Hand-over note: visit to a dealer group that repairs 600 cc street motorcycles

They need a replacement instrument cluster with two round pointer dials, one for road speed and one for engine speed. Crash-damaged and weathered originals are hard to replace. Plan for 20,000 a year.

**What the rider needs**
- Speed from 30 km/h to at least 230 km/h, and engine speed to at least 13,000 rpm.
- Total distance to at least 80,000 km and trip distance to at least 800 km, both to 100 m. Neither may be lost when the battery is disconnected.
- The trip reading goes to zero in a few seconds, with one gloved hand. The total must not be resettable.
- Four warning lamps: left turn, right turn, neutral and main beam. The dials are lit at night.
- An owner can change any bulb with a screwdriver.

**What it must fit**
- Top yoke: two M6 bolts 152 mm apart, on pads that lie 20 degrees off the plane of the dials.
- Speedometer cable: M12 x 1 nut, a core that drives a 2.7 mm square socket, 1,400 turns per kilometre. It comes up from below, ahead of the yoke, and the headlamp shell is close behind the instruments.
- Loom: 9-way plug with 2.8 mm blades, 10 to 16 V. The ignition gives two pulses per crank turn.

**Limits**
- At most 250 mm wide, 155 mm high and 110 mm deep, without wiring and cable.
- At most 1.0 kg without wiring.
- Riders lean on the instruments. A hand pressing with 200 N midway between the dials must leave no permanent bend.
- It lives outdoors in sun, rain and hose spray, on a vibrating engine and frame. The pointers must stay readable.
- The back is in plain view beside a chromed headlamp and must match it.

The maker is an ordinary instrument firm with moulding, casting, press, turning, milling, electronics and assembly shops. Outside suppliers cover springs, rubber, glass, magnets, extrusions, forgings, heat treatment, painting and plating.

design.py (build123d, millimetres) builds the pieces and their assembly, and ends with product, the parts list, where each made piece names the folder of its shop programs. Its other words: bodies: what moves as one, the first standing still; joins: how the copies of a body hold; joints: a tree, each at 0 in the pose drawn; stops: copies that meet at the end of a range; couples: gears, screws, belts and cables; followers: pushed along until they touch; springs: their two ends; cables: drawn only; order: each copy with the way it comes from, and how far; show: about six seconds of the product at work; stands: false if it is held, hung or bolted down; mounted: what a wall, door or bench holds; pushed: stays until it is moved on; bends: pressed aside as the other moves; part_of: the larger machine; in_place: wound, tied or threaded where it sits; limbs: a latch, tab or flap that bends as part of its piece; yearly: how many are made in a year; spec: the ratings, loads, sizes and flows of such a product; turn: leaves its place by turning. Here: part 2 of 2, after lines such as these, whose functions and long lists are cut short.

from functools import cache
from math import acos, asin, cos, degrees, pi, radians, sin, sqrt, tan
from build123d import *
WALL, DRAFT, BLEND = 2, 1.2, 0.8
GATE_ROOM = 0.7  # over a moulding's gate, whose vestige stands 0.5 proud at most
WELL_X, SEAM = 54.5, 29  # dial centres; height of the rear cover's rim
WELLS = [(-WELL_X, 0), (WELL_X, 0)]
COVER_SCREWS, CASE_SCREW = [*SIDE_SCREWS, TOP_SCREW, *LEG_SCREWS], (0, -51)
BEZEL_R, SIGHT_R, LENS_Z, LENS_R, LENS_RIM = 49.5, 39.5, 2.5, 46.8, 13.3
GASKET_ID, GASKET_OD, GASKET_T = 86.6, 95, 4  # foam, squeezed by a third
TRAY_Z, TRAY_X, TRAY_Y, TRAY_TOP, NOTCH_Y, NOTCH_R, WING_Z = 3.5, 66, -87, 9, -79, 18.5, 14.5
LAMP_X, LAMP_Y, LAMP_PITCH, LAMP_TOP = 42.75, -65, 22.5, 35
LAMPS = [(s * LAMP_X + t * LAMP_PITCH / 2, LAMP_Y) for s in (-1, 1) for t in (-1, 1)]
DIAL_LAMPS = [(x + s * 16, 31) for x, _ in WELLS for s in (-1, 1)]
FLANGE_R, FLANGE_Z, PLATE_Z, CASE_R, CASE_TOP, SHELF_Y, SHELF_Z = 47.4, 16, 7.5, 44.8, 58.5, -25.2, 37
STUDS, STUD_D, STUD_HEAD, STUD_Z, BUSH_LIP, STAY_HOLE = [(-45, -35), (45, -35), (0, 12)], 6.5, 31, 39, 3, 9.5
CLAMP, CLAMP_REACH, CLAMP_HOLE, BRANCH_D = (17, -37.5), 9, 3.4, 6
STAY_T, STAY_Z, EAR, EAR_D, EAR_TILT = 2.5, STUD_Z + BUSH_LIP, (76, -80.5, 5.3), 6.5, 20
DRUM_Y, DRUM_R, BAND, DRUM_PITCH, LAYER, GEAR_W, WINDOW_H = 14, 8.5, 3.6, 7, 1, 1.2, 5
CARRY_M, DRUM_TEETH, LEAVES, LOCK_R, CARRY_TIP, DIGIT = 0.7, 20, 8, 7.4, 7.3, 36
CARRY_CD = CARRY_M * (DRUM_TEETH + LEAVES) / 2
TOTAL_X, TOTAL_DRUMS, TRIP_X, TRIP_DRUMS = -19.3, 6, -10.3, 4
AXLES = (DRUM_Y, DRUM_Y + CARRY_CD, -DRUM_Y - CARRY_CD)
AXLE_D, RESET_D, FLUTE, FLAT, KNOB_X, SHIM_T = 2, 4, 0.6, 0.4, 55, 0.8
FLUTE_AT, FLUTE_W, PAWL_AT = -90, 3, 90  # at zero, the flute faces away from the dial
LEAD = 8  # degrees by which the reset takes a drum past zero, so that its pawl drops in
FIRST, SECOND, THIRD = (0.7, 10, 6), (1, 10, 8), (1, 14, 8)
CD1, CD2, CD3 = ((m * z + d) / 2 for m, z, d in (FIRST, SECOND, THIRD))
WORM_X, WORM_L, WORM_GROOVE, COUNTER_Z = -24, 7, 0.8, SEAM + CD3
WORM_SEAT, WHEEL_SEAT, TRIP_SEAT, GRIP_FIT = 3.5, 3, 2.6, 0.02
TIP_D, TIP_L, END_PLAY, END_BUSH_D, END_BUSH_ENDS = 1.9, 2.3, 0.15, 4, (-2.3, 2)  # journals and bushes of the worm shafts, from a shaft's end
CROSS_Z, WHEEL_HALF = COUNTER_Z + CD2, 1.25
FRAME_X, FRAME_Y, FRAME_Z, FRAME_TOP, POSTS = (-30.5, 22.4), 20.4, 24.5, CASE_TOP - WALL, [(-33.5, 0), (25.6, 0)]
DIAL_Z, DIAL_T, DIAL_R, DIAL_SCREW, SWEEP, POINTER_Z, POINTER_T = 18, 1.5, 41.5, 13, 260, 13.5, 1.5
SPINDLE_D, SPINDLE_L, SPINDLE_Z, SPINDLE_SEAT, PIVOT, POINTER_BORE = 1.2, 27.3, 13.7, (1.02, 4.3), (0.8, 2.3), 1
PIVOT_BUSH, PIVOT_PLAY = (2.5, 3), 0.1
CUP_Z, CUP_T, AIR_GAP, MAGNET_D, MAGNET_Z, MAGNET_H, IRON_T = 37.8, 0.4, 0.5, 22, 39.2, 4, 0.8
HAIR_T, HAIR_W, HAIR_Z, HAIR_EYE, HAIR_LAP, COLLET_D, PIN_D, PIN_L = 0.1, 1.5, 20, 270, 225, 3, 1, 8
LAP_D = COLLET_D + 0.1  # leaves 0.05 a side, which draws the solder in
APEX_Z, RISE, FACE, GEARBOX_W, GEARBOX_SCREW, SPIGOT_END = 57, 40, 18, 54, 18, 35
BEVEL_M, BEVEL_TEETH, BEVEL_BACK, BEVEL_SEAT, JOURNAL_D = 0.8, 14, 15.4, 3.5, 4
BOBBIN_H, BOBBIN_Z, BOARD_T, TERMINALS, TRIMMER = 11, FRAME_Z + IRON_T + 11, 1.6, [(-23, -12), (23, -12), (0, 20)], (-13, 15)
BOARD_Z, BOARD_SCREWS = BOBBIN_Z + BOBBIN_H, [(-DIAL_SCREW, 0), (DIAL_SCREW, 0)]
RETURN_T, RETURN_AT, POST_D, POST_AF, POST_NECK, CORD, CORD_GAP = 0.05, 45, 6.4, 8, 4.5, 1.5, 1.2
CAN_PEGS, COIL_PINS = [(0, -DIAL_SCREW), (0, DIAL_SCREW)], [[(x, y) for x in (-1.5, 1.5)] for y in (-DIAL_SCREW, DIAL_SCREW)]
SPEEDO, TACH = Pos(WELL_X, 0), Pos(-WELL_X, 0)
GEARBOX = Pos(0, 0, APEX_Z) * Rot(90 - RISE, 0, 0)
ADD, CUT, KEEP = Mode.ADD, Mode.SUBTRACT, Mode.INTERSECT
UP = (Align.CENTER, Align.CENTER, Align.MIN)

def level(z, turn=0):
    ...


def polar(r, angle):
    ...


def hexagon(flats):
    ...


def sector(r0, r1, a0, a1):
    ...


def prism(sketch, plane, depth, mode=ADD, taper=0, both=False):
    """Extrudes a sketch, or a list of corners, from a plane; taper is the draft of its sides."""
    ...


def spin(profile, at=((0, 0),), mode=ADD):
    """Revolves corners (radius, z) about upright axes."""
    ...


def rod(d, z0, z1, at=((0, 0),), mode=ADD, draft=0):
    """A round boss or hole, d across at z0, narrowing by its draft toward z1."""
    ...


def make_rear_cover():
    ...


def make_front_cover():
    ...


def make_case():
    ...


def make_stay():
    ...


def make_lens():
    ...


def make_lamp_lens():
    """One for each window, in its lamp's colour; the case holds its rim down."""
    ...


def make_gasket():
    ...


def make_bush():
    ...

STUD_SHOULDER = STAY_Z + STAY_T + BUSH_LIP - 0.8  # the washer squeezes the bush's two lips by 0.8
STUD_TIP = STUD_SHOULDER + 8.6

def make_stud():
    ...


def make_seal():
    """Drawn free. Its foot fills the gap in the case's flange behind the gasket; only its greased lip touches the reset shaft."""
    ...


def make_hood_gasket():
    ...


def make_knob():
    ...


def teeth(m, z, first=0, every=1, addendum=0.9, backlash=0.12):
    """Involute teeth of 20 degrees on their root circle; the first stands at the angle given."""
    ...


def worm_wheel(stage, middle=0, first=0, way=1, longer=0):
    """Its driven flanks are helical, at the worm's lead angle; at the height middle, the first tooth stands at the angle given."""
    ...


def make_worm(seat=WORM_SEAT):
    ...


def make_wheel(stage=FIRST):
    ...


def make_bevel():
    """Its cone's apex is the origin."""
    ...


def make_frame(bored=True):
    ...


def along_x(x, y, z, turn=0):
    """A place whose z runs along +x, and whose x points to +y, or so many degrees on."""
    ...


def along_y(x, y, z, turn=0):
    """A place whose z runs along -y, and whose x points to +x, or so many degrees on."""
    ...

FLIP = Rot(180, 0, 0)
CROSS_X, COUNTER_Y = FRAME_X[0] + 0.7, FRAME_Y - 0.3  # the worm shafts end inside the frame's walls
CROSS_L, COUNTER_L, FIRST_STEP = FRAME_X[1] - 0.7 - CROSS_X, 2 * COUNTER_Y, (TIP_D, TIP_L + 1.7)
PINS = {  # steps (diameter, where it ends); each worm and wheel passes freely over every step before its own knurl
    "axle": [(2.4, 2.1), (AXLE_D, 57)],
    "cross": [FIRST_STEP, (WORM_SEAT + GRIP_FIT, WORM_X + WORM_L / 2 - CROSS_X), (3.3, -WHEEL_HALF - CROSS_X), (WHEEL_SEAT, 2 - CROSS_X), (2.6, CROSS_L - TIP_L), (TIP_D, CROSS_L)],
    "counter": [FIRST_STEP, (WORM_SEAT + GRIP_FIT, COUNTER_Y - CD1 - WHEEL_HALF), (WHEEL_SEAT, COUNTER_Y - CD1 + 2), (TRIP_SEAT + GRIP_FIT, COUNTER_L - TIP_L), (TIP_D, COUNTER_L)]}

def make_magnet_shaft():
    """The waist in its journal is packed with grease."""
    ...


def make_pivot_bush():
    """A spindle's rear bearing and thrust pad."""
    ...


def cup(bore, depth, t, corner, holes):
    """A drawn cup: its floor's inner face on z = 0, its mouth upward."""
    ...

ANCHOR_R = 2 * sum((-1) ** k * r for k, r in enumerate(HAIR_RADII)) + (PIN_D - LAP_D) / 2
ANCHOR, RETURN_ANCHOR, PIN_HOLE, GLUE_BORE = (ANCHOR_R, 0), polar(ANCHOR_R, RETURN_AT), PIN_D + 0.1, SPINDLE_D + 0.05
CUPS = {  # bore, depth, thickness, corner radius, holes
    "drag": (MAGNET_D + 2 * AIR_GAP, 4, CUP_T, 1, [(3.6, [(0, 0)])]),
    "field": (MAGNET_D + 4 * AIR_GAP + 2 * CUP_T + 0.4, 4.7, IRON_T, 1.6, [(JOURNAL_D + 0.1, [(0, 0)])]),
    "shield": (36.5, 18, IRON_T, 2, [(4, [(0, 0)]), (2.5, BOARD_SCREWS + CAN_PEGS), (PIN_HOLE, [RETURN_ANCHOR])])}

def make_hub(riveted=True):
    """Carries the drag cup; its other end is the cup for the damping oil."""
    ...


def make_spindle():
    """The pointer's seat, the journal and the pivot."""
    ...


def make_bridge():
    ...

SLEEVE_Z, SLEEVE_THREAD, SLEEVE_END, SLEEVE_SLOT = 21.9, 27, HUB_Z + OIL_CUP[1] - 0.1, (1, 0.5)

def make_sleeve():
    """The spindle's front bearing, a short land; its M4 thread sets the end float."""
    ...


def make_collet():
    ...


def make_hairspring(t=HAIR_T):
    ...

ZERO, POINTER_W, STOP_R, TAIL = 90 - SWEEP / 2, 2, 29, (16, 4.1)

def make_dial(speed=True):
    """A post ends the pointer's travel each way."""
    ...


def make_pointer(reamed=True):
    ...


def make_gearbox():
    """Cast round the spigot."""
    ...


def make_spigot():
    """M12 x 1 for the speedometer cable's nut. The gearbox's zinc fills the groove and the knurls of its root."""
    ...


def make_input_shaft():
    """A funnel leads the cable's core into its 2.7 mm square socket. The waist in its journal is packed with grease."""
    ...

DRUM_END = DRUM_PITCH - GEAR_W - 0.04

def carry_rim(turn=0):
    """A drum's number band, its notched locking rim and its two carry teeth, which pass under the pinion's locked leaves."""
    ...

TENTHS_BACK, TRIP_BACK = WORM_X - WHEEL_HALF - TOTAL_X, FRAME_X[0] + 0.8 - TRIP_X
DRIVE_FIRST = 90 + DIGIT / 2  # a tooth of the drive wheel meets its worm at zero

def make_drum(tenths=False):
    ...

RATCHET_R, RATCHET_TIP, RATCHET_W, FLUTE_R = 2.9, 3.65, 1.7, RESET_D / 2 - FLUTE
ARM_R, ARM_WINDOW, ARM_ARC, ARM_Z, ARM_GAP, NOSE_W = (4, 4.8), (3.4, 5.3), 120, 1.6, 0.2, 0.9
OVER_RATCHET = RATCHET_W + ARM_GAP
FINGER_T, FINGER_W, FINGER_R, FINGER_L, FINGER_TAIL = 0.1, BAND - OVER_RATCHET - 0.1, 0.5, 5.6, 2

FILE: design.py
FINGER_U = FINGER_R + FINGER_T

def pawl():
    """A curved arm under a window in the web. It rests unbent between two teeth; under load its nose leans on an abutment."""
    tip, top, back = RATCHET_R + 0.1, BAND - ARM_GAP, -NOSE_W - 0.3
    prism(sector(*ARM_WINDOW, 0, ARM_ARC), level(BAND, PAWL_AT), 3, CUT)
    prism([(tip - 0.1, back), (5.3, back), (5.3, 0), (4, 0.4), (tip - 0.1, 0.4)], level(BAND, PAWL_AT), 3, CUT)
    prism(sector(*ARM_R, -5, ARM_ARC), level(ARM_Z, PAWL_AT), top - ARM_Z)
    prism(sector(ARM_R[0], 6, ARM_ARC, ARM_ARC + 12), level(ARM_GAP, PAWL_AT), BAND - ARM_GAP)
    prism([(tip + 0.15, -NOSE_W), (4.7, -NOSE_W), (4.7, -0.03), (tip, -0.03)], level(ARM_GAP, PAWL_AT), top - ARM_GAP)
    for r, z in ((RATCHET_R, OVER_RATCHET), (3.9, 0)):
        prism([(r, back - 1), (5.9, back - 1), (5.9, back), (r, back)], level(z, PAWL_AT), BAND - z)


def make_trip_drum():
    """Its pawl is driven by the trip gear's ratchet; its slot holds the finger."""
    with BuildPart() as p:
        carry_rim(-FLUTE_AT - DIGIT / 2 - LEAD)
        rod(11.6, BAND, 0, mode=CUT, draft=-0.6)
        rod(RESET_D + 0.2, 0, DRUM_END, mode=CUT)
        pawl()
        with BuildSketch(level(DRUM_END)):  # a groove in which the next trip gear's gate runs clear
            Circle(ARM_WINDOW[1])
            Circle(ARM_WINDOW[0], mode=CUT)
        extrude(amount=-GATE_ROOM, mode=CUT)
        prism([(0.4, -6.2), (3.8, -5), (3.8, -3.4), (2, -3.4), (2, -4.9), (0.4, -4.9)], Plane.XY, BAND)
        with BuildSketch(), Locations((FLUTE_R + FINGER_U, -FINGER_L / 2)):
            SlotCenterToCenter(FINGER_L, 2 * FINGER_U, 90)
        extrude(amount=BAND, mode=CUT)
    return p.part


def make_finger():
    """A hairpin, sprung into the trip drum. Its long leg slips over the reset shaft while counting, and is pushed end-on by the flute's wall."""
    with BuildPart() as p:
        with BuildSketch():
            with Locations((FLUTE_R, -FINGER_L)):
                Rectangle(FINGER_T, FINGER_L - 0.03, align=Align.MIN)
            with Locations((FLUTE_R + FINGER_U, -FINGER_L)):
                add(sector(FINGER_R, FINGER_U, 180, 360))
            with Locations((FLUTE_R + FINGER_U + FINGER_R, -FINGER_L)):
                Rectangle(FINGER_T, FINGER_TAIL, align=Align.MIN)
        extrude(amount=FINGER_W)
    return p.part


def make_trip_gear(tenths=False):
    wheel = WORM_X - TRIP_X
    with BuildPart() as p:
        if tenths:
            worm_wheel(THIRD, wheel, DRIVE_FIRST, -1)
            rod(10, wheel + WHEEL_HALF, 0, draft=0.6)
            rod(10, wheel - WHEEL_HALF, TRIP_BACK, draft=0.6)  # wider than the clip that it runs on, which leaves a free rim for the gate
        else:
            prism(teeth(CARRY_M, DRUM_TEETH, DIGIT / 4), Plane.XY, -GEAR_W)
        prism([polar(r, k * DIGIT) for k in range(10) for r in (RATCHET_R, RATCHET_TIP)], level(0, FLUTE_AT + PAWL_AT + DIGIT / 2 + LEAD), RATCHET_W)
        for end in (RATCHET_W, TRIP_BACK):
            rod(RESET_D + 0.15, 0, end, mode=CUT, draft=-0.55)
    return p.part


def make_pinion():
    """Every second leaf is long, and locks on the drum's rim."""
    with BuildPart() as p:
        prism(teeth(CARRY_M, LEAVES, 45, 2, backlash=0.2), level(BAND + 0.1), LAYER + 0.2)
        prism(teeth(CARRY_M, LEAVES, backlash=0.2), level(BAND + LAYER + 0.3), DRUM_PITCH - BAND - LAYER - 0.4)
        rod(AXLE_D + 0.2, 0, DRUM_PITCH, mode=CUT)
    return p.part


TOTAL_END, TRIP_END = (x + count * DRUM_PITCH - GEAR_W for x, count in ((TOTAL_X, TOTAL_DRUMS), (TRIP_X, TRIP_DRUMS)))
CLICK_T, CLICK_W, CLICK_TOE, CLICK_HOOK, CLICK_X, CLICK_R = 0.4, 5, 0.05, 60, TRIP_END + SHIM_T, (RESET_D - FLUTE) / 2
CLICK_LEG = CARRY_CD - sqrt((CLICK_R - AXLE_D / 2) ** 2 - (FLUTE / 2) ** 2)


def make_click_spring():
    """A hairpin round the pinion axle. At zero its toe drops into the reset shaft's notch, whose wall stops the knob turning back."""
    r = RESET_D / 2
    with BuildPart() as p:
        with BuildSketch():
            with Locations((FLUTE_R, CLICK_TOE)):
                Rectangle(CLICK_T, CLICK_LEG - CLICK_TOE, align=Align.MIN)
            with Locations((-FLUTE / 2, CLICK_LEG)):
                add(sector(CLICK_R, CLICK_R + CLICK_T, 0, 180))
            with Locations((-r - CLICK_T, 0)):
                Rectangle(CLICK_T, CLICK_LEG, align=Align.MIN)
            add(sector(r, r + CLICK_T, 180, 180 + CLICK_HOOK))
        extrude(amount=CLICK_W)
    return p.part


def pin_profile(kind):
    """An axle's head or a worm shaft's tip, and steps that end in cones."""
    steps = PINS[kind]
    r, following = steps[0][0] / 2, [d for d, _ in steps[1:]] + [steps[-1][0] - 0.4]
    start = [(0, -1), (1.5 * r - 0.2, -1), (1.5 * r, -0.8), (1.5 * r, 0), (r, 0)] if kind == "axle" else [(0, 0), (r - 0.2, 0), (r, 0.4)]
    shank = [corner for (d, end), then in zip(steps, following) for corner in [(d / 2, end - abs(d - then)), (then / 2, end)]]
    return [*start, *shank, (0, steps[-1][1])]


def make_pin(kind="axle"):
    with BuildPart() as p:
        spin(pin_profile(kind))
    return p.part


def make_end_bush():
    """A worm shaft's bearing and thrust pad, filled with grease. It is knurled, and pressed into the frame from outside until the shaft has its end play."""
    r, (back, mouth) = (END_BUSH_D + GRIP_FIT) / 2, END_BUSH_ENDS
    with BuildPart() as p:
        spin([(0, back), (r, back), (r, mouth - 0.5), (r - 0.2, mouth), (0, mouth)])
        rod(TIP_D + PIVOT_PLAY, -END_PLAY, mouth, mode=CUT)
    return p.part


RESET_ENDS, RESET_POINT, KNOB_THREAD, CLIPS = (FRAME_X[0] - 5.5, KNOB_X + 6), (2.6, 1.4), 4, (FRAME_X[0] - 2.75, FRAME_X[0] + 0.15)
# Side, start and end: the flute that takes the drums round, and the notch for the click spring
FLUTES, KNOB_FLAT = [(-1, RESET_ENDS[0] - FLUTE_W, TRIP_END - 2), (1, CLICK_X, CLICK_X + CLICK_W)], KNOB_X - 0.5


def make_reset_shaft():
    r, (x0, x1), (tip, taper) = RESET_D / 2, RESET_ENDS, RESET_POINT
    with BuildPart() as p:
        spin([(0, x0), (tip / 2, x0), (r, x0 + taper), (r, x1), (0, x1)])  # its point lifts the click spring and the fingers
        for x in CLIPS:
            spin([(1.6, x), (r, x), (r, x + 0.65), (1.6, x + 0.65)], mode=CUT)
        with BuildSketch(Plane.YZ.offset(FLUTE_R)):
            for side, start, end in FLUTES:
                SlotCenterPoint((side * FLUTE_W / 2, (start + end) / 2), (side * FLUTE_W / 2, end), FLUTE_W)
        extrude(amount=r, mode=CUT)
        prism([(r - FLAT, -3), (3, -3), (3, 3), (r - FLAT, 3)], level(KNOB_FLAT), x1 - KNOB_FLAT, CUT)
        rod(2, x1, x1 - KNOB_THREAD, mode=CUT)
    return p.part


# ---------------------------------------------------------------- tachometer
CORE, ROTOR_D, ROTOR_H, COIL_T, COIL_Y = (8, 4), 12, 3, 1.5, (2.4, 5.8)
BOBBIN_BOSS, PIN_POST, PIN_DEPTH, COIL_PIN_L, TONGUE, WELD_FIT = 7.4, 8.5, 3.5, 9, (ROTOR_D + 2.2, 1.3), 0.2

def make_bobbin(cap=False):
    """The rear half, or the cap; they meet on z = 0. The rear half is moulded round its pins and bush; it is closed, and holds a film of 2,000 cSt silicone that damps the rotor."""
    face, reach = ROTOR_H / 2 + 0.15, 4.4
    with BuildPart() as p:
        prism([polar(CORE[0] * sqrt(2), 90 * k) for k in range(4)], Plane.XY, CORE[1], taper=1)
        for angle in (0, 90, 180, 270):  # posts, whose flanks are the coils' cheeks
            corners = [(DIAL_SCREW - reach, 0, 0.4), (DIAL_SCREW, -reach, 2.5), (DIAL_SCREW + reach, 0, 3), (DIAL_SCREW, reach, 2.5)]
            prism(corners, level(0, angle), PIN_POST if angle % 180 and not cap else BOBBIN_H, taper=0.6)
        rod(4.4, CORE[1], BOBBIN_BOSS, draft=1)
        rod(1.85, BOBBIN_H, 3.1, BOARD_SCREWS, CUT, 0.55)
        rod(3, 0, BOBBIN_H - WALL if cap else PIN_POST - PIN_DEPTH - 1, CAN_PEGS, CUT, 1)
        if cap:
            r, end = TONGUE[0] / 2, -TONGUE[1]  # the ultrasonic weld's shear joint, drawn unmelted: a lead-in, then its interference on the socket's diameter
            spin([(0, 0), (r + WELD_FIT / 2, 0), (r + WELD_FIT / 2, end + 0.3), (r - 0.05, end), (0, end)])
            rod(ROTOR_D + 1, -TONGUE[1], face + 0.45, mode=CUT)
            rod(2.6, face, CORE[1])  # takes the rotor's end thrust
            rod(SPINDLE_D + PIVOT_PLAY, BOBBIN_BOSS, 0, mode=CUT, draft=-0.6)
            rod(2.4, 0, -1.5, BOARD_SCREWS, draft=1)  # line the halves up
            rod(2.4, BOBBIN_H, BOBBIN_H + 1.2, CAN_PEGS, draft=1)
        else:
            rod(TONGUE[0], 0, TONGUE[1], mode=CUT)
            rod(ROTOR_D + 1, 0, face + 0.15, mode=CUT)
            rod(PIVOT_BUSH[0] + GRIP_FIT, 0, MAGNET_Z + PIVOT_BUSH[1] - BOBBIN_Z, mode=CUT)
            rod(2.5, 0, 1.8, BOARD_SCREWS, CUT, 1)
            rod(PIN_D, PIN_POST, PIN_POST - PIN_DEPTH, sum(COIL_PINS, []), CUT)
    return p.part


def make_coil(layer=0):
    w, h = 2 * CORE[0], 2 * (CORE[1] + layer * COIL_T)
    with BuildPart() as p:
        with BuildSketch(Plane.XZ):
            RectangleRounded(w + 2 * COIL_T, h + 2 * COIL_T, 1)
            Rectangle(w, h, mode=CUT)
        extrude(amount=COIL_Y[1], both=True)
        with Locations((-1, 0)):  # two hanks, with the spindle's boss between them
            Box(w + 2 * COIL_T, 2 * COIL_Y[0], 20, mode=CUT)
    return p.part


POST_HOLE, BOARD_HOLE, PAD_HOLE = 4.9, 2.4, PIN_D + 0.2
BOARD = [(-29, -19, 3), (29, -19, 3), (29, 12, 3), (20, 25, 3), (-20, 25, 3), (-29, 12, 3)]


def make_board():
    with BuildPart() as p:
        prism(BOARD, Plane.XY, BOARD_T)
        rod(POST_HOLE, 0, BOARD_T, TERMINALS, CUT)
        rod(BOARD_HOLE, 0, BOARD_T, BOARD_SCREWS, CUT)
        rod(PAD_HOLE, 0, BOARD_T, sum(COIL_PINS, []), CUT)
    return p.part


POST_H = CASE_TOP - BOARD_Z - BOARD_T
POST_HEX = (3, POST_H - WALL - CORD_GAP)


def make_terminal_post():
    """Its neck passes through the case, so that the ring terminal is clamped on metal; its hexagon squeezes an O-ring against the wall."""
    with BuildPart() as p:
        rod(POST_HOLE - 0.1, -BOARD_T, 0)
        rod(POST_D, 0, POST_HEX[0])
        prism(hexagon(POST_AF), level(POST_HEX[0]), POST_HEX[1] - POST_HEX[0])
        rod(POST_NECK, POST_HEX[1], POST_H)
        rod(3, -BOARD_T, POST_H, mode=CUT)
    return p.part


# ---------------------------------------------------------------- bought parts
def make_screw(d=3, length=8, head=5.6, high=2.4, point=0.36):
    """A pan head screw with a cross recess."""
    with BuildPart() as p:
        spin([(0, -length), (d / 2 - point / 2, -length), (d / 2, point - length), (d / 2, 0), (head / 2, 0), (head / 2, high, high * 0.6), (0, high)])
        with BuildSketch(level(high)):
            Rectangle(d, d / 4)
            Rectangle(d / 4, d)
        extrude(amount=-high / 2, mode=CUT)
    return p.part


def make_ring(bore=5.3, outside=10, high=1):
    with BuildPart() as p:
        rod(outside, 0, high)
        rod(bore, 0, high, mode=CUT)
    return p.part


def make_nut(d=5, flats=8, high=6.2):
    with BuildPart() as p:
        with BuildSketch():
            RegularPolygon(flats / 2, 6, major_radius=False)
            Circle(d / 2, mode=CUT)
        extrude(amount=high)
    return p.part


def make_solid(d=2, high=6):
    with BuildPart() as p:
        rod(d, 0, high)
    return p.part


def make_o_ring():
    with BuildPart() as p:
        Torus((POST_NECK + CORD) / 2, CORD / 2)
    return p.part


def make_clip():
    with BuildPart() as p:
        add(make_ring(3.2, 7, 0.6))
        prism([(0, -1.3), (4, -2), (4, 2), (0, 1.3)], Plane.XY, 0.6, CUT)
    return p.part


def make_socket():
    with BuildPart() as p:
        spin([(0, -2), (2.4, -2), (2.4, -8), (4.4, -8), (5.1, -7), (5.1, 0), (6.3, 0), (6.3, 4, 1), (0, 4)])
    return p.part


def make_bulb():
    with BuildPart() as p:
        spin([(0, -2), (2.5, -2), (2.5, -20, 2.4), (0, -20)])
    return p.part


def make_blanking_plug():
    with BuildPart() as p:
        spin([(0, -3), (2.2, -3), (2.7, -2.2), (2.7, 0), (4, 0), (4, 1, 0.5), (0, 1)])
    return p.part


def make_ring_terminal():
    with BuildPart() as p:
        add(make_ring(3.2, 6, 0.8))
        with Locations((2.5, 0)):
            Box(3, 2.6, 0.8, align=(Align.MIN, Align.CENTER, Align.MIN))
        with Locations((7, 0)):
            Box(4.5, 2.6, 2.2, align=UP)
    return p.part


def make_plug():
    with BuildPart() as p:
        Box(24, 18, 14, align=UP)
        with BuildSketch(Plane.YZ.offset(12)), Locations((0, 7)), GridLocations(5.2, 4, 3, 3):
            Rectangle(3.4, 1.6)
        extrude(amount=-10, mode=CUT)
    return p.part


def make_clamp():
    r = BRANCH_D / 2 + 1
    with BuildPart() as p:
        with BuildSketch(Plane.XZ):
            with Locations((CLAMP_REACH, r)):
                Circle(r)
            with Locations((-3.5, 0)):
                Rectangle(CLAMP_REACH + 3.5, 2, align=Align.MIN)
            with Locations((CLAMP_REACH, r)):
                Circle(BRANCH_D / 2, mode=CUT)
        extrude(amount=3.5, both=True)
        rod(CLAMP_HOLE, 0, 2, mode=CUT)
    return p.part


def total(k):
    return SPEEDO * along_x(TOTAL_X + k * DRUM_PITCH, DRUM_Y, SEAM)


def trip(k):
    return SPEEDO * along_x(TRIP_X + k * DRUM_PITCH, -DRUM_Y, SEAM, 180)


AT_ZERO, AT_FLUTE, BESIDE = Rot(0, 0, -DIGIT / 2), Rot(0, 0, FLUTE_AT), Pos(CARRY_CD, 0)
RESET = SPEEDO * along_x(0, -DRUM_Y, SEAM, 180) * AT_FLUTE
CROSS, COUNTER = SPEEDO * along_x(CROSS_X, CD1, CROSS_Z), SPEEDO * along_y(WORM_X, COUNTER_Y, COUNTER_Z)
SPIGOT, PLUG = SPEEDO * GEARBOX, (112, -140)
SOCKETS = [(x, y, LAMP_TOP) for x, y in LAMPS] + [(x, y, CASE_TOP + 2.5) for x, y in DIAL_LAMPS]
ROTOR = TACH * Pos(0, 0, BOBBIN_Z)

if __name__ == "__main__":
    bush, stud, lens, lamp_lens, socket, bulb = make_bush(), make_stud(), make_lens(), make_lamp_lens(), make_socket(), make_bulb()
    bevel, worm, spindle, pointer, finger = make_bevel(), make_worm(), make_spindle(), make_pointer(), make_finger()
    drum, trip_drum, trip_gear, pinion, axle = make_drum(), make_trip_drum(), make_trip_gear(), make_pinion(), make_pin("axle")
    cover_screw, m3, m2 = make_screw(3.9, 13, 7.4, 3.2, 3.1), make_screw(), make_screw(2, 10, 4, 1.6, 0.24)
    washer, small_washer = make_ring(3.2, 7, 0.5), make_ring(2.2, 5, 0.5)
    assembly = Compound(children=[
        Location() * make_front_cover(),  # Front cover-1
        Location() * make_case(),  # Case-1
        Location() * make_rear_cover(),  # Rear cover-1
        *[Pos(at) * lens for at in WELLS],  # Lens
        *[Pos(*at, TRAY_Z + WALL) * lamp_lens for at in LAMPS[::3]],  # Turn lens
        Pos(*LAMPS[2], TRAY_Z + WALL) * lamp_lens,  # Neutral lens-1
        Pos(*LAMPS[1], TRAY_Z + WALL) * lamp_lens,  # Beam lens-1
        *[Pos(*at, (LENS_RIM + FLANGE_Z - GASKET_T) / 2) * make_gasket() for at in WELLS],  # Gasket
        *[Pos(*at, SEAM + WALL) * cover_screw for at in COVER_SCREWS],  # Cover screw
        Pos(*CASE_SCREW, SEAM - 1) * make_screw(3.5, 13, 6.7, 2.9, 2.8),  # Case screw-1
        Location() * make_stay(),  # Stay-1
        *[Pos(at) * stud for at in STUDS],  # Stud
        *[Pos(*at, STAY_Z) * bush for at in STUDS],  # Bush
        *[Pos(*at, STUD_SHOULDER) * make_ring(5.3, 15, 1.2) for at in STUDS],  # Stay washer
        *[Pos(*at, STUD_SHOULDER + 1.2) * make_nut() for at in STUDS],  # Stay nut
        SPEEDO * make_frame(),  # Frame-1
        *[SPEEDO * Pos(*at, CASE_TOP) * washer for at in POSTS],  # Frame washer
        *[SPEEDO * Pos(*at, CASE_TOP + 0.5) * m3 for at in POSTS],  # Frame screw
        SPIGOT * make_gearbox(),  # Gearbox-1
        SPEEDO * Pos(0, 0, CASE_TOP) * make_hood_gasket(),  # Hood gasket-1
        SPIGOT * make_spigot(),  # Spigot-1
        SPIGOT * make_input_shaft(),  # Input shaft-1
        *[SPIGOT * Pos(s * GEARBOX_SCREW, 0, FACE) * washer for s in (-1, 1)],  # Gearbox washer
        *[SPIGOT * Pos(s * GEARBOX_SCREW, 0, FACE + 0.5) * m3 for s in (-1, 1)],  # Gearbox screw
        SPIGOT * Rot(0, 0, 90 + 180 / BEVEL_TEETH) * bevel,  # Bevel gear-1
        SPEEDO * Pos(0, 0, APEX_Z) * Rot(0, 0, -90) * bevel,  # Bevel gear-2
        SPEEDO * Rot(0, 0, 90) * make_magnet_shaft(),  # Magnet shaft-1
        SPEEDO * Pos(0, 0, FRAME_TOP - WALL - 0.85) * make_ring(4.3, 9, 0.8),  # Thrust washer-1
        SPEEDO * Pos(0, 0, MAGNET_Z + MAGNET_H) * FLIP * cup(*CUPS["field"]),  # Field cup-1
        SPEEDO * Pos(0, 0, MAGNET_Z) * make_ring(JOURNAL_D + 0.1, MAGNET_D, MAGNET_H),  # Magnet-1
        SPEEDO * Pos(0, 0, CUP_Z + CUP_T) * cup(*CUPS["drag"]),  # Drag cup-1
        SPEEDO * make_hub(),  # Hub-1
        *[at * Pos(0, 0, SPINDLE_Z) * spindle for at in (SPEEDO, TACH)],  # Spindle
        *[at * Pos(0, 0, MAGNET_Z) * make_pivot_bush() for at in (SPEEDO, TACH)],  # Pivot bush
        SPEEDO * Pos(0, 0, FRAME_Z) * make_bridge(),  # Bridge-1
        *[SPEEDO * Pos(*at, FRAME_Z) * FLIP * make_screw(2.5, 8, 5, 2.1, 0.3) for at in POSTS],  # Bridge screw
        SPEEDO * make_sleeve(),  # Sleeve-1
        SPEEDO * Pos(0, 0, FRAME_Z - 2) * make_nut(4, 7, 2),  # Lock nut-1
        *[at * Pos(0, 0, DIAL_Z + DIAL_T + 0.2) * make_solid(PIN_D, PIN_L) for at in (SPEEDO * Pos(ANCHOR), TACH * Pos(RETURN_ANCHOR))],  # Anchor pin
        *[at * make_collet() for at in (SPEEDO, TACH)],  # Collet
        SPEEDO * Pos(0, 0, HAIR_Z) * make_hairspring(),  # Hairspring-1
        SPEEDO * make_dial(),  # Speed dial-1
        *[SPEEDO * Pos(*at, DIAL_Z) * FLIP * small_washer for at in BOARD_SCREWS],  # Dial washer
        *[SPEEDO * Pos(*at, DIAL_Z - 0.5) * FLIP * m2 for at in BOARD_SCREWS],  # Speed dial screw
        *[at * Rot(0, 0, ZERO) * pointer for at in (SPEEDO, TACH)],  # Pointer
        CROSS * make_pin("cross"),  # Cross shaft-1
        COUNTER * make_pin("counter"),  # Counter shaft-1
        *[at * make_end_bush() for at in (CROSS, CROSS * Pos(0, 0, CROSS_L) * FLIP, COUNTER, COUNTER * Pos(0, 0, COUNTER_L) * FLIP)],  # End bush
        SPEEDO * along_x(0, CD1, CROSS_Z, 180) * make_wheel(FIRST),  # First wheel-1
        SPEEDO * along_y(WORM_X, CD1, COUNTER_Z, 90) * make_wheel(SECOND),  # Second wheel-1
        SPEEDO * along_x(WORM_X, CD1, CROSS_Z, -90) * worm,  # Worm-1
        SPEEDO * along_y(WORM_X, DRUM_Y, COUNTER_Z, -90) * worm,  # Worm-2
        SPEEDO * along_y(WORM_X, -DRUM_Y, COUNTER_Z, -90) * make_worm(TRIP_SEAT),  # Trip worm-1
        total(0) * AT_ZERO * make_drum(tenths=True),  # Tenths drum-1
        *[total(k) * AT_ZERO * drum for k in range(1, TOTAL_DRUMS)],  # Drum
        trip(0) * AT_ZERO * make_trip_gear(tenths=True),  # Trip wheel-1
        *[trip(k) * AT_ZERO * trip_gear for k in range(1, TRIP_DRUMS)],  # Trip gear
        *[trip(k) * AT_FLUTE * trip_drum for k in range(TRIP_DRUMS)],  # Trip drum
        *[trip(k) * AT_FLUTE * Pos(0, 0, OVER_RATCHET + 0.1) * finger for k in range(TRIP_DRUMS)],  # Finger
        *[at * BESIDE * pinion for at in [*map(total, range(TOTAL_DRUMS - 1)), *map(trip, range(TRIP_DRUMS - 1))]],  # Pinion
        *[SPEEDO * along_x(FRAME_X[1] + WALL + 0.1, y, SEAM) * FLIP * axle for y in AXLES],  # Axle
        SPEEDO * along_x(TOTAL_END, DRUM_Y, SEAM) * make_ring(2.2, 5, SHIM_T),  # Total shim-1
        RESET * Pos(0, 0, TRIP_END) * make_ring(4.3, 9, SHIM_T),  # Trip shim-1
        RESET * Pos(0, 0, CLICK_X) * make_click_spring(),  # Click spring-1
        RESET * make_reset_shaft(),  # Reset shaft-1
        *[RESET * Pos(0, 0, x + 0.025) * make_clip() for x in CLIPS],  # Clip
        SPEEDO * make_seal(),  # Shaft seal-1
        RESET * Pos(0, 0, KNOB_X) * make_knob(),  # Knob-1
        RESET * Pos(0, 0, KNOB_X + 7.5) * small_washer,  # Knob washer-1
        RESET * Pos(0, 0, KNOB_X + 8) * make_screw(2, 5, 4, 1.6, 0.24),  # Knob screw-1
        ROTOR * make_bobbin(),  # Bobbin-1
        ROTOR * FLIP * make_bobbin(cap=True),  # Bobbin cap-1
        *[ROTOR * Pos(*at, PIN_POST - PIN_DEPTH) * make_solid(PIN_D, COIL_PIN_L) for pins in COIL_PINS for at in pins],  # Coil pin
        ROTOR * Pos(0, 0, -ROTOR_H / 2) * make_ring(GLUE_BORE, ROTOR_D, ROTOR_H),  # Rotor magnet-1
        ROTOR * Rot(0, 0, 45) * make_coil(0),  # Sine coil-1
        ROTOR * Rot(0, 0, 135) * make_coil(1),  # Cosine coil-1
        TACH * Pos(0, 0, FRAME_Z + IRON_T) * cup(*CUPS["shield"]),  # Shield can-1
        TACH * Pos(0, 0, HAIR_Z) * Rot(0, 0, RETURN_AT) * make_hairspring(RETURN_T),  # Return spring-1
        TACH * make_dial(speed=False),  # Rev dial-1
        *[TACH * Pos(*at, DIAL_Z) * FLIP * make_screw(2.2, 13, 4.2, 1.8, 1.76) for at in BOARD_SCREWS],  # Rev dial screw
        TACH * Pos(0, 0, BOARD_Z) * make_board(),  # Board-1
        *[TACH * Pos(*at, CASE_TOP) * make_screw(2.2, 16, 4.2, 1.8, 1.76) for at in BOARD_SCREWS],  # Board screw
        *[TACH * Pos(*at, BOARD_Z + BOARD_T) * make_terminal_post() for at in TERMINALS],  # Terminal post
        *[TACH * Pos(*at, FRAME_TOP - CORD_GAP / 2) * make_o_ring() for at in TERMINALS],  # Terminal seal
        *[TACH * Pos(*at, CASE_TOP) * make_ring_terminal() for at in TERMINALS],  # Ring terminal
        *[TACH * Pos(*at, CASE_TOP + 0.8) * washer for at in TERMINALS],  # Terminal washer
        *[TACH * Pos(*at, CASE_TOP + 1.3) * m3 for at in TERMINALS],  # Terminal screw
        TACH * Pos(*TRIMMER, CASE_TOP) * make_blanking_plug(),  # Blanking plug-1
        *[Pos(at) * socket for at in SOCKETS],  # Lamp socket
        *[Pos(at) * bulb for at in SOCKETS],  # Bulb
        Pos(*CLAMP, STAY_Z + STAY_T) * Rot(0, 0, 180) * make_clamp(),  # Harness clamp-1
        Pos(*CLAMP, STAY_Z + STAY_T + 2) * make_screw(3, 10),  # Clamp screw-1
        Pos(*CLAMP, STAY_Z) * FLIP * make_nut(3, 5.5, 4),  # Clamp nut-1

        Pos(PLUG) * make_plug(),  # Plug-1
    ])


def made(name, material, finish, **more):
    return {name: {"folder": name.lower().replace(" ", "_"), "material": material, "finish": finish, **more}}

def bought(name, what, **more):
    return {name: {"bought": what, **more}}


def copies(name, count, first=1):
    return [f"{name}-{k}" for k in range(first, first + count)]


def hinge(name, place, way=1, on="frame", **more):
    return {"name": name, "type": "hinge", "on": on, "moves": name, "at": list(place.position), "axis": list(place.z_axis.direction * way), **more}


def put(names, way, travel=30):
    return {"put": [names] if isinstance(names, str) else names, "from": list(way), "travel": travel}


def cable(d, finish, points):
    ways = [Vector(b) - Vector(a) for a, b in zip(points[:1] + points, points[1:] + points[-1:])]
    return {"d": d, "finish": finish, "through": [["frame", list(at), list(way.normalized())] for at, way in zip(points, ways)]}


POM, BRASS, STEEL, WIRE, BAR = "acetal (POM)", "brass C360", "steel DC01", "cold-heading steel C10C", "free-cutting steel 11SMnPb30"
FRONT, BACK, LEFT, RIGHT, NEAR, FAR, SLANT = (0, 0, -1), (0, 0, 1), (-1, 0, 0), (1, 0, 0), (0, -1, 0), (0, 1, 0), SPIGOT.z_axis.direction
# Each carry: the drum that gives it, its pinion, and the drum or trip gear that takes it
TOTALS, TRIP_GEARS = ["Tenths drum-1", *copies("Drum", TOTAL_DRUMS - 1)], ["Trip wheel-1", *copies("Trip gear", TRIP_DRUMS - 1)]
CARRIES = [(TOTALS[k], total(k), f"total {k + 2}", TOTALS[k + 1]) for k in range(TOTAL_DRUMS - 1)] + [
    (f"Trip drum-{k + 1}", trip(k), f"trip gear {k + 2}", TRIP_GEARS[k + 1]) for k in range(TRIP_DRUMS - 1)]
# Each pawl: its name, its drum and its place there, and the gear whose ratchet it rides on
PAWLS = [(f"pawl {k}", f"Trip drum-{k}", trip(k - 1) * AT_FLUTE * Rot(0, 0, PAWL_AT), gear) for k, gear in enumerate(TRIP_GEARS, 1)]
SLEEVE = [(PLUG[0] - 12, PLUG[1], 7), (70, -141, 6), (51, -139.5, 6), (34, -133.5, 6.5), (20, -118, 9), (12, -94, 17), (9.5, -71, 27)]
GRIP = [(CLAMP[0] - CLAMP_REACH, CLAMP[1] + y, STAY_Z + STAY_T + BRANCH_D / 2 + 1) for y in (-4, 5)]
BRANCHES = [[SLEEVE[-1], (3, -53, 38), (3, -44.6, 45.4), GRIP[0]], [SLEEVE[-1], (10, -53, 38), (8.5, -44.6, 45.4), *GRIP], [SLEEVE[-1], (17, -58, 41), (21, -47, 50), (24, -40, 50)]]
INSERTS = ["Pivot bush-2", *copies("Coil pin", 4)]
LAMP_LENSES = [*copies("Turn lens", 2), "Neutral lens-1", "Beam lens-1"]
LAMP_WIRES = [(("orange", "green"), 0), (("green", "white"), 0), (("red", "blue"), 2), (("light blue", "green"), 2)]

product = {
    "name": "Twin-dial motorcycle instrument cluster",
    "yearly": 20000,
    "pieces": {
        **made("Front cover", "ASA", "black plastic"), **made("Case", "ABS", "white plastic"), **made("Rear cover", "ABS", "chrome"),
        **made("Lens", "acrylic", "clear"), **made("Turn lens", "PC", "#e8a020 plastic"), **made("Neutral lens", "PC", "#20a040 plastic"), **made("Beam lens", "PC", "#2050d0 plastic"), **made("Gasket", "foam", "black rubber"), **made("Hood gasket", "foam", "black rubber"),
        **made("Stay", "structural steel S355", "black paint"), **made("Stud", WIRE, "zinc steel", threads=[{"male": True, "d": 5, "pitch": 0.8, "from": [0, 0, STUD_SHOULDER + 0.8], "to": [0, 0, STUD_TIP]}]),
        **made("Bush", "rubber EPDM", "black rubber"), **made("Shaft seal", "rubber EPDM", "black rubber"), **made("Knob", "ASA", "black plastic"),
        **made("Frame", "zinc", "zinc"), **made("Gearbox", "zinc", "zinc"), **made("Spigot", BRASS, "brass"),
        **made("Input shaft", WIRE, "brass"), **made("Bevel gear", "PA6", "white plastic"),  # the shaft is yellow zinc plated
        **made("Magnet shaft", BAR, "zinc steel"), **made("Pivot bush", BRASS, "brass"), **made("Field cup", STEEL, "zinc steel"), **made("Drag cup", "aluminium 1050-H14", "aluminium"),
        **made("Hub", "aluminium 6061-T4", "aluminium", set=True), **made("Spindle", "stainless steel 420", "stainless steel"),
        **made("Bridge", STEEL, "zinc steel"), **made("Sleeve", BRASS, "brass", threads=[{"male": True, "d": 4, "pitch": 0.7, "from": [0, 0, SLEEVE_Z], "to": [0, 0, SLEEVE_THREAD]}]),
        **made("Collet", BRASS, "brass"), **made("Hairspring", "phosphor bronze", "bronze", flexible=True), **made("Return spring", "phosphor bronze", "bronze", flexible=True),
        **made("Speed dial", "PC", "white plastic"), **made("Rev dial", "PC", "white plastic"), **made("Pointer", POM, "#e8501e plastic"),
        **made("Cross shaft", WIRE, "zinc steel"), **made("Counter shaft", WIRE, "zinc steel"), **made("Axle", WIRE, "zinc steel"), **made("End bush", BRASS, "brass"),
        **made("First wheel", POM, "white plastic"), **made("Second wheel", POM, "white plastic"), **made("Worm", BRASS, "brass"), **made("Trip worm", BRASS, "brass"),
        **made("Tenths drum", POM, "white plastic"), **made("Drum", POM, "black plastic"), **made("Trip drum", POM, "black plastic"),
        **made("Trip wheel", "PA6", "white plastic"), **made("Trip gear", POM, "white plastic"), **made("Pinion", "PA6", "white plastic"),
        **made("Finger", "stainless spring steel 301", "stainless steel", flexible=True),
        **made("Click spring", "spring steel", "blackened steel", flexible=True), **made("Reset shaft", "stainless steel 303", "stainless steel"),
        **made("Bobbin", "PBT-GF30", "white plastic"), **made("Bobbin cap", "PBT-GF30", "white plastic"), **made("Shield can", STEEL, "zinc steel"),
        **made("Board", "FR4", "green plastic"), **made("Terminal post", BRASS, "brass"),
        **bought("Cover screw", "TAPPING 3.9x13", finish="chrome"), **bought("Case screw", "TAPPING 3.5x13"),
        **bought("Stay washer", "wide washer 5.3 x 15 x 1.2", finish="zinc steel", material="steel", grams=1.5), **bought("Stay nut", "ISO7040 M5"),
        # Only the bridge and gearbox screws, which touch no plastic, go in with thread locker
        **bought("Frame screw", "ISO7045 M3x8"),
        **bought("Gearbox screw", "ISO7045 M3x8", finish="brass"), **bought("Gearbox washer", "ISO7089 M3", finish="brass"),  # yellow zinc on steel
        **bought("Thrust washer", "ISO7089 M4"), **bought("Bridge screw", "ISO7045 M2.5x8"), **bought("Lock nut", "ISO4035 M4"),
        **bought("Anchor pin", "tinned brass solder pin 1 x 8", finish="zinc", material="brass", grams=0.05),
        **bought("Coil pin", "tinned brass solder pin 1 x 9", finish="zinc", material="brass", grams=0.06),
        **bought("Speed dial screw", "ISO7045 M2x10"), **bought("Clip", "DIN6799 3.2"),
        **bought("Knob screw", "ISO7045 M2x5"), **bought("Dial washer", "DIN137 M2"), **bought("Knob washer", "DIN137 M2"),
        # The screws that reach into the shield can are A4 stainless, which the rotor's magnet doesn't pull
        **bought("Rev dial screw", "TAPPING 2.2x13", finish="stainless steel", material="stainless steel 316"),
        **bought("Board screw", "TAPPING 2.2x16", finish="stainless steel", material="stainless steel 316"), **bought("Terminal seal", "ORING 4.5x1.5"),
        **bought("Terminal screw", "ISO7045 M3x8"), **bought("Clamp screw", "ISO7045 M3x10"), **bought("Clamp nut", "ISO10511 M3"),
        **bought("Frame washer", "DIN137 M3"), **bought("Terminal washer", "DIN137 M3"),
        # Each shim is picked at assembly, 0.3 to 1.5 thick, to leave its stack of drums 0.2 to 0.4 of end play
        **bought("Total shim", "shim washer 2.2 x 5 x 0.8", finish="stainless steel", material="stainless steel", grams=0.1),
        **bought("Trip shim", "shim washer 4.3 x 9 x 0.8", finish="stainless steel", material="stainless steel", grams=0.3),
        # The magnet is weakened on a test stand until the pointer reads true
        **bought("Magnet", "bonded neodymium ring magnet 22 x 4, four poles, with temperature compensator", finish="dark grey paint", material="neodymium", grams=9),
        **bought("Rotor magnet", "sintered neodymium ring magnet 12 x 3, magnetised across", finish="chrome", material="neodymium", grams=2.5),
        **bought("Sine coil", "enamelled copper wire 0.06, wound to 400 ohm", finish="copper", material="copper", grams=1.7),
        **bought("Cosine coil", "enamelled copper wire 0.06, wound to 400 ohm", finish="copper", material="copper", grams=1.7),
        **bought("Ring terminal", "crimp ring terminal M3", finish="brass", material="brass", grams=0.4),
        **bought("Lamp socket", "rubber lamp holder T5", finish="black rubber", material="rubber", grams=2),
        **bought("Bulb", "wedge bulb T5 12 V 1.7 W", finish="clear", material="glass", grams=0.4),
        **bought("Harness clamp", "nylon P-clip 6", finish="black plastic", material="PA6", grams=0.5),
        **bought("Blanking plug", "rubber blanking plug for a 4.8 hole", finish="black rubber", material="rubber", grams=0.1),
        **bought("Plug", "9-way plug with 2.8 mm blades", finish="white plastic", material="PA6", grams=8)},
    "bodies": {
        "frame": ["Front cover-1"], "cable": ["Input shaft-1", "Bevel gear-1"], "magnet": ["Magnet shaft-1", "Pivot bush-1", "Bevel gear-2", "Field cup-1", "Magnet-1"],
        "speed": ["Spindle-1", "Hub-1", "Drag cup-1", "Collet-1", "Hairspring-1", "Pointer-1"], "revs": ["Spindle-2", "Rotor magnet-1", "Collet-2", "Return spring-1", "Pointer-2"],
        "cross": ["Cross shaft-1", "First wheel-1", "Worm-1"], "counter": ["Counter shaft-1", "Second wheel-1", "Worm-2", "Trip worm-1"],
        "reset": ["Reset shaft-1", "Knob-1", "Knob washer-1", "Knob screw-1", "Clip-1", "Clip-2"],
        **{f"total {k}": [c] for k, c in enumerate(TOTALS, 1)}, **{f"trip gear {k}": [c] for k, c in enumerate(TRIP_GEARS, 1)},
        **{f"trip {k}": [f"Trip drum-{k}", f"Finger-{k}"] for k in range(1, TRIP_DRUMS + 1)}, **{f"pinion {k}": [f"Pinion-{k}"] for k in range(1, len(CARRIES) + 1)}},
    "joins": [
        *[[a, b, "press"] for a, b in [
            ("Bevel gear-1", "Input shaft-1"), ("Bevel gear-2", "Magnet shaft-1"), ("Pivot bush-1", "Magnet shaft-1"),
            ("Pointer-1", "Spindle-1"), ("Pointer-2", "Spindle-2"),
            ("First wheel-1", "Cross shaft-1"), ("Worm-1", "Cross shaft-1"), ("Second wheel-1", "Counter shaft-1"), ("Worm-2", "Counter shaft-1"), ("Trip worm-1", "Counter shaft-1"),
            *[(c, "Frame-1") for c in copies("Axle", 3) + copies("End bush", 4)], *[(c, "Case-1") for c in [*copies("Stud", 3), *copies("Lamp socket", len(SOCKETS)), "Blanking plug-1"]],
            *zip(copies("Bulb", len(SOCKETS)), copies("Lamp socket", len(SOCKETS)))]],
        # Retaining compound, so that no press force goes through the thin spindles
        ["Hub-1", "Spindle-1", "glue"], ["Collet-1", "Spindle-1", "glue"], ["Collet-2", "Spindle-2", "glue"], ["Rotor magnet-1", "Spindle-2", "glue"],
        ["Gearbox-1", "Spigot-1", "overmould"], *[["Bobbin-1", c, "overmould"] for c in INSERTS],
        ["Magnet-1", "Field cup-1", "glue"], ["Hub-1", "Drag cup-1", "stake"], ["Bobbin-1", "Bobbin cap-1", "weld"],  # the weld is ultrasonic
        *[[a, b, "solder"] for a, b in [
            ("Hairspring-1", "Collet-1"), ("Return spring-1", "Collet-2"),
            ("Anchor pin-1", "Bridge-1"), ("Anchor pin-2", "Shield can-1"), ("Field cup-1", "Magnet shaft-1"), *[(c, "Board-1") for c in copies("Terminal post", 3) + copies("Coil pin", 4)]]],
        ["Frame-1", "Case-1", "glue"], *[[c, "Front cover-1", "glue"] for c in LAMP_LENSES],  # beads of sealant
        ["Hood gasket-1", "Case-1", "glue"],  # its back is self-adhesive
        ["Sine coil-1", "Bobbin-1", "tie"], ["Cosine coil-1", "Bobbin-1", "tie"]],
    "joints": [
        hinge("cable", SPIGOT * Pos(0, 0, FACE), -1), hinge("magnet", SPEEDO * Pos(0, 0, CASE_TOP)),
        hinge("speed", SPEEDO * Pos(0, 0, SEAM), range=[0, SWEEP], holds_by="load"),
        hinge("revs", ROTOR, range=[0, SWEEP], holds_by="load"),
        hinge("cross", SPEEDO * along_x(0, CD1, CROSS_Z)), hinge("counter", SPEEDO * along_y(WORM_X, 0, COUNTER_Z)),
        hinge("reset", RESET, -1, holds_by=["Click spring-1", "Reset shaft-1"]),
        *[hinge(f"total {k + 1}", total(k), -1) for k in range(TOTAL_DRUMS)], *[hinge(f"trip gear {k + 1}", trip(k), -1) for k in range(TRIP_DRUMS)],
        *[hinge(f"trip {k}", trip(k - 1), -1, f"trip gear {k}", holds_by=[f"Trip drum-{k}", gear]) for k, gear in enumerate(TRIP_GEARS, 1)],
        *[hinge(f"pinion {k}", at * BESIDE * Pos(0, 0, BAND + 2)) for k, (_, at, _, _) in enumerate(CARRIES, 1)]],
    # Both ends of each hairspring are held fast: the inner is soldered to the collet, and the eye to the anchor pin
    "springs": [{"copy": spring, "from": ["frame", list((at * Pos(ANCHOR_R - PIN_D / 2, 0, HAIR_Z + HAIR_W / 2)).position)], "to": [body, list((at * Pos(-LAP_D / 2, 0, HAIR_Z + HAIR_W / 2)).position)]}
                for spring, body, at in [("Hairspring-1", "speed", SPEEDO), ("Return spring-1", "revs", TACH * Rot(0, 0, RETURN_AT))]],
    "bends": [[c, "Reset shaft-1"] for c in ["Click spring-1", *copies("Finger", TRIP_DRUMS)]],
    "stops": [{"joint": joint, "at": at, "between": pair} for joint, pair in [("speed", ["Pointer-1", "Speed dial-1"]), ("revs", ["Pointer-2", "Rev dial-1"])] for at in (0, SWEEP)],
    "couples": [
        {"follows": "magnet", "drive": "cable", "ratio": 1, "between": ["Bevel gear-2", "Bevel gear-1"]},
        {"follows": "cross", "drive": "magnet", "ratio": 1 / FIRST[1], "between": ["First wheel-1", "Magnet shaft-1"]},
        {"follows": "counter", "drive": "cross", "ratio": 1 / SECOND[1], "between": ["Second wheel-1", "Worm-1"]},
        {"follows": "total 1", "drive": "counter", "ratio": 1 / THIRD[1], "between": ["Tenths drum-1", "Worm-2"]},
        {"follows": "trip gear 1", "drive": "counter", "ratio": 1 / THIRD[1], "between": ["Trip wheel-1", "Trip worm-1"]}],
    "limbs": [{"name": name, "of": piece, "box": [[-3.1, 0.3, 0.1], [1.05, 4.85, BAND - 0.1]],
               "at": list((at * Pos(1.1, 3.7, 2.7)).position), "axis": RIGHT, "range": [0, 11]} for name, piece, at, _ in PAWLS],
    "followers": [
        *[{"joint": name, "between": pair, "pushed": True} for k, (giver, _, joint, taker) in enumerate(CARRIES, 1)
          for name, pair in [(f"pinion {k}", [f"Pinion-{k}", giver]), (joint, [taker, f"Pinion-{k}"])]],
        *[{"joint": name, "between": [name, gear], "toward": -1} for name, *_, gear in PAWLS]],
    "cables": [  # one bought harness; its like-coloured wires are spliced in the sleeve, and drawn singly
        cable(11, "black rubber", SLEEVE), *[cable(BRANCH_D, "black rubber", branch) for branch in BRANCHES],
        *[cable(1.6, f"{colour} plastic", [*SLEEVE, *BRANCHES[way][1:3], (x * 0.75, -45.5, 46.2), (x * 0.97 + side, y + 6, 44), (x + side, y, LAMP_TOP + 4)])
          for (x, y), (colours, way) in zip(LAMPS, LAMP_WIRES) for colour, side in zip(colours, (-1.8, 1.8))],
        *[cable(1.4, f"{colour} plastic", [*SLEEVE, *BRANCHES[1][1:], (x / 9, -8, 58.5), (x / 4, 2 + side, 59.7), (x * 0.55, 14 + side, 66), (x + side, y - 5, 68), (x + side, y, z + 4)])
          for x, y, z in SOCKETS[4:] for colour, side in (("brown", -1.8), ("green", 1.8))],
        *[cable(1.4, f"{colour} plastic", [*SLEEVE, *BRANCHES[1][1:], (-2, -10, 58.5), (-14, y / 2, 59.7), (x - WELL_X + 14, y, 60), (x - WELL_X + 9, y, CASE_TOP + 1.2)])
          for (x, y), colour in zip(TERMINALS, ("black", "green", "yellow"))],
        # The ends of each winding run up a post, and are wrapped and soldered on its pins
        *[cable(0.06, "copper", [(x * i - WELL_X, y * j, BOBBIN_Z + z) for i, j, z in [(2.5, 0.6, CORE[1] + layer * COIL_T), (1.9, 0.8, PIN_POST), (1.3, 1, PIN_POST + 1)]])
          for layer, pins in enumerate(COIL_PINS, 1) for x, y in pins]],
    "order": [
        {"group": "rotor", "steps": [put("Magnet shaft-1", BACK), put("Pivot bush-1", FRONT), put("Field cup-1", FRONT), put("Magnet-1", FRONT), put("Thrust washer-1", BACK)]},
        {"group": "drag", "steps": [put("Hub-1", BACK), put("Drag cup-1", BACK), put("Spindle-1", FRONT, 40)]},
        {"group": "bearing", "steps": [put("Bridge-1", BACK), put("Anchor pin-1", FRONT), put("Sleeve-1", FRONT), put("Lock nut-1", FRONT)]},
        *[{"group": f"spring {k}", "steps": [put(f"Collet-{k}", BACK), put(spring, FRONT)]} for k, spring in enumerate(("Hairspring-1", "Return spring-1"), 1)],
        *[{"group": f"digit {k}", "steps": [put(f"Trip drum-{k}", RIGHT), put(f"Finger-{k}", LEFT), put(gear, LEFT)]} for k, gear in enumerate(TRIP_GEARS, 1)],
        # The worms and wheels are pressed on at the bench, with the shaft on an anvil; the cross shaft then goes in aslant, past the field cup, and swings into mesh
        {"group": "cross gears", "steps": [put("Cross shaft-1", BACK), put("Worm-1", LEFT), put("First wheel-1", RIGHT)]},
        {"group": "counter gears", "steps": [put("Counter shaft-1", BACK), put("Worm-2", FAR), put("Second wheel-1", NEAR), put("Trip worm-1", NEAR)]},
        {"group": "speedometer", "steps": [
            put("Frame-1", BACK), put("@rotor", FRONT, 50), put("Bevel gear-2", BACK),
            {**put("@cross gears", FRONT, 40), "turn": {"at": [WELL_X + WORM_X, CD1, CROSS_Z], "axis": BACK, "angle": 30}}, put("End bush-1", LEFT), put("End bush-2", RIGHT),
            put("@counter gears", FRONT), put("End bush-3", FAR), put("End bush-4", NEAR), put("@drag", FRONT, 40),
            *[put(c, FRONT) for c in TOTALS], put("Total shim-1", FRONT), put("Axle-1", RIGHT, 60), *[put(f"@digit {k}", FRONT) for k in range(1, TRIP_DRUMS + 1)], put("Trip shim-1", FRONT),
            put("Click spring-1", FRONT), put("Reset shaft-1", RIGHT, 65), put(copies("Clip", 2), FRONT),
            put(copies("Pinion", TOTAL_DRUMS - 1), FAR), put(copies("Pinion", TRIP_DRUMS - 1, TOTAL_DRUMS), NEAR),
            put(["Axle-2", "Axle-3"], RIGHT, 60), put("@bearing", FRONT), put(copies("Bridge screw", 2), FRONT), put("@spring 1", FRONT),
            put("Speed dial-1", FRONT), put(copies("Dial washer", 2), FRONT), put(copies("Speed dial screw", 2), FRONT), put("Pointer-1", FRONT), put("Shaft seal-1", RIGHT)]},
        {"group": "magnet rotor", "steps": [put("Spindle-2", BACK), put("Rotor magnet-1", BACK)]},
        {"group": "driver", "steps": [put("Board-1", BACK), put(copies("Terminal post", 3), BACK), put(copies("Terminal seal", 3), BACK)]},
        {"group": "shield", "steps": [put("Shield can-1", BACK), put("Anchor pin-2", FRONT)]},
        # The board comes last, so that an anvil can back the bobbin while the pointer is pressed on
        {"group": "tachometer", "steps": [
            put("Bobbin-1", BACK), put(INSERTS[1:], BACK), put(INSERTS[0], FRONT), put("@magnet rotor", FRONT), put("Bobbin cap-1", FRONT),
            {"put": ["Sine coil-1"], "in_place": "wound"}, {"put": ["Cosine coil-1"], "in_place": "wound"},
            put("@shield", FRONT, 40), put("@spring 2", FRONT), put("Rev dial-1", FRONT), put(copies("Rev dial screw", 2), FRONT), put("Pointer-2", FRONT), put("@driver", BACK)]},
        {"group": "angle drive", "steps": [put("Spigot-1", BACK), put("Gearbox-1", -SLANT), put("Input shaft-1", SLANT, 40), put("Bevel gear-1", -SLANT, 40)]},
        {"group": "instruments", "steps": [
            put("Case-1", BACK), put(copies("Stud", 3), FRONT, 50), put("@speedometer", FRONT, 70), put(copies("Frame washer", 2), BACK), put(copies("Frame screw", 2), BACK), put("@tachometer", FRONT, 60),
            put(copies("Board screw", 2), BACK), put(copies("Ring terminal", 3), BACK), put(copies("Terminal washer", 3), BACK), put(copies("Terminal screw", 3), BACK), put("Blanking plug-1", BACK),
            put("Hood gasket-1", BACK), put("@angle drive", SLANT, 60), put(copies("Gearbox washer", 2), SLANT), put(copies("Gearbox screw", 2), SLANT)]},
        *[{"group": f"lamp {k}", "steps": [put(f"Lamp socket-{k}", BACK), put(f"Bulb-{k}", FRONT)]} for k in range(1, len(SOCKETS) + 1)],
        {"group": "mount", "steps": [put("Stay-1", BACK), put(copies("Bush", 3), BACK), put("Harness clamp-1", BACK), put("Clamp screw-1", BACK), put("Clamp nut-1", FRONT)]},
        put("Front cover-1", BACK), put(copies("Lens", 2) + LAMP_LENSES, BACK, 40), put(copies("Gasket", 2), BACK), put("@instruments", BACK, 40), put("Case screw-1", BACK),
        *[put(f"@lamp {k}", BACK) for k in range(1, len(SOCKETS) + 1)], {"put": ["@mount"], "path": [[0, 0, 17.5], [0, -110, 0]]}, put(copies("Stay washer", 3), BACK), put(copies("Stay nut", 3), BACK),
        put("Rear cover-1", BACK, 80), put(copies("Cover screw", len(COVER_SCREWS)), BACK), put("Knob-1", RIGHT), put("Knob washer-1", RIGHT), put("Knob screw-1", RIGHT), put("Plug-1", BACK)],
    "show": [
        {"light": True, "seconds": 0.5}, {"move": {"cable": 2880, "speed": 200, "revs": 230}, "seconds": 2}, {"move": {"cable": 3600, "speed": 0, "revs": 0}, "seconds": 1.5},
        {"move": dict.fromkeys(["reset", *(f"trip {k}" for k in range(1, TRIP_DRUMS + 1))], 360 - DIGIT - LEAD), "seconds": 1.5},
        {"move": {"reset": 360, "trip 1": 360}, "seconds": 0.7}, {"move": {f"trip {k}": 360 - DIGIT for k in range(2, TRIP_DRUMS + 1)}, "seconds": 0.3}],
    "part_of": "motorcycle", "stands": False, "mounted": ["Stay-1"],
    "spec": {"grams": 830, "volts": 12, "watts": 15, "mates": [["Spigot-1", "M12x1"], ["Stay-1", f"holes {2 * EAR[0]}"]],
             "loads": [{"on": "Front cover-1", "newtons": 200, "way": BACK, "at": [0, 0, TRAY_Z]}]},  # a hand that leans on the dials
}
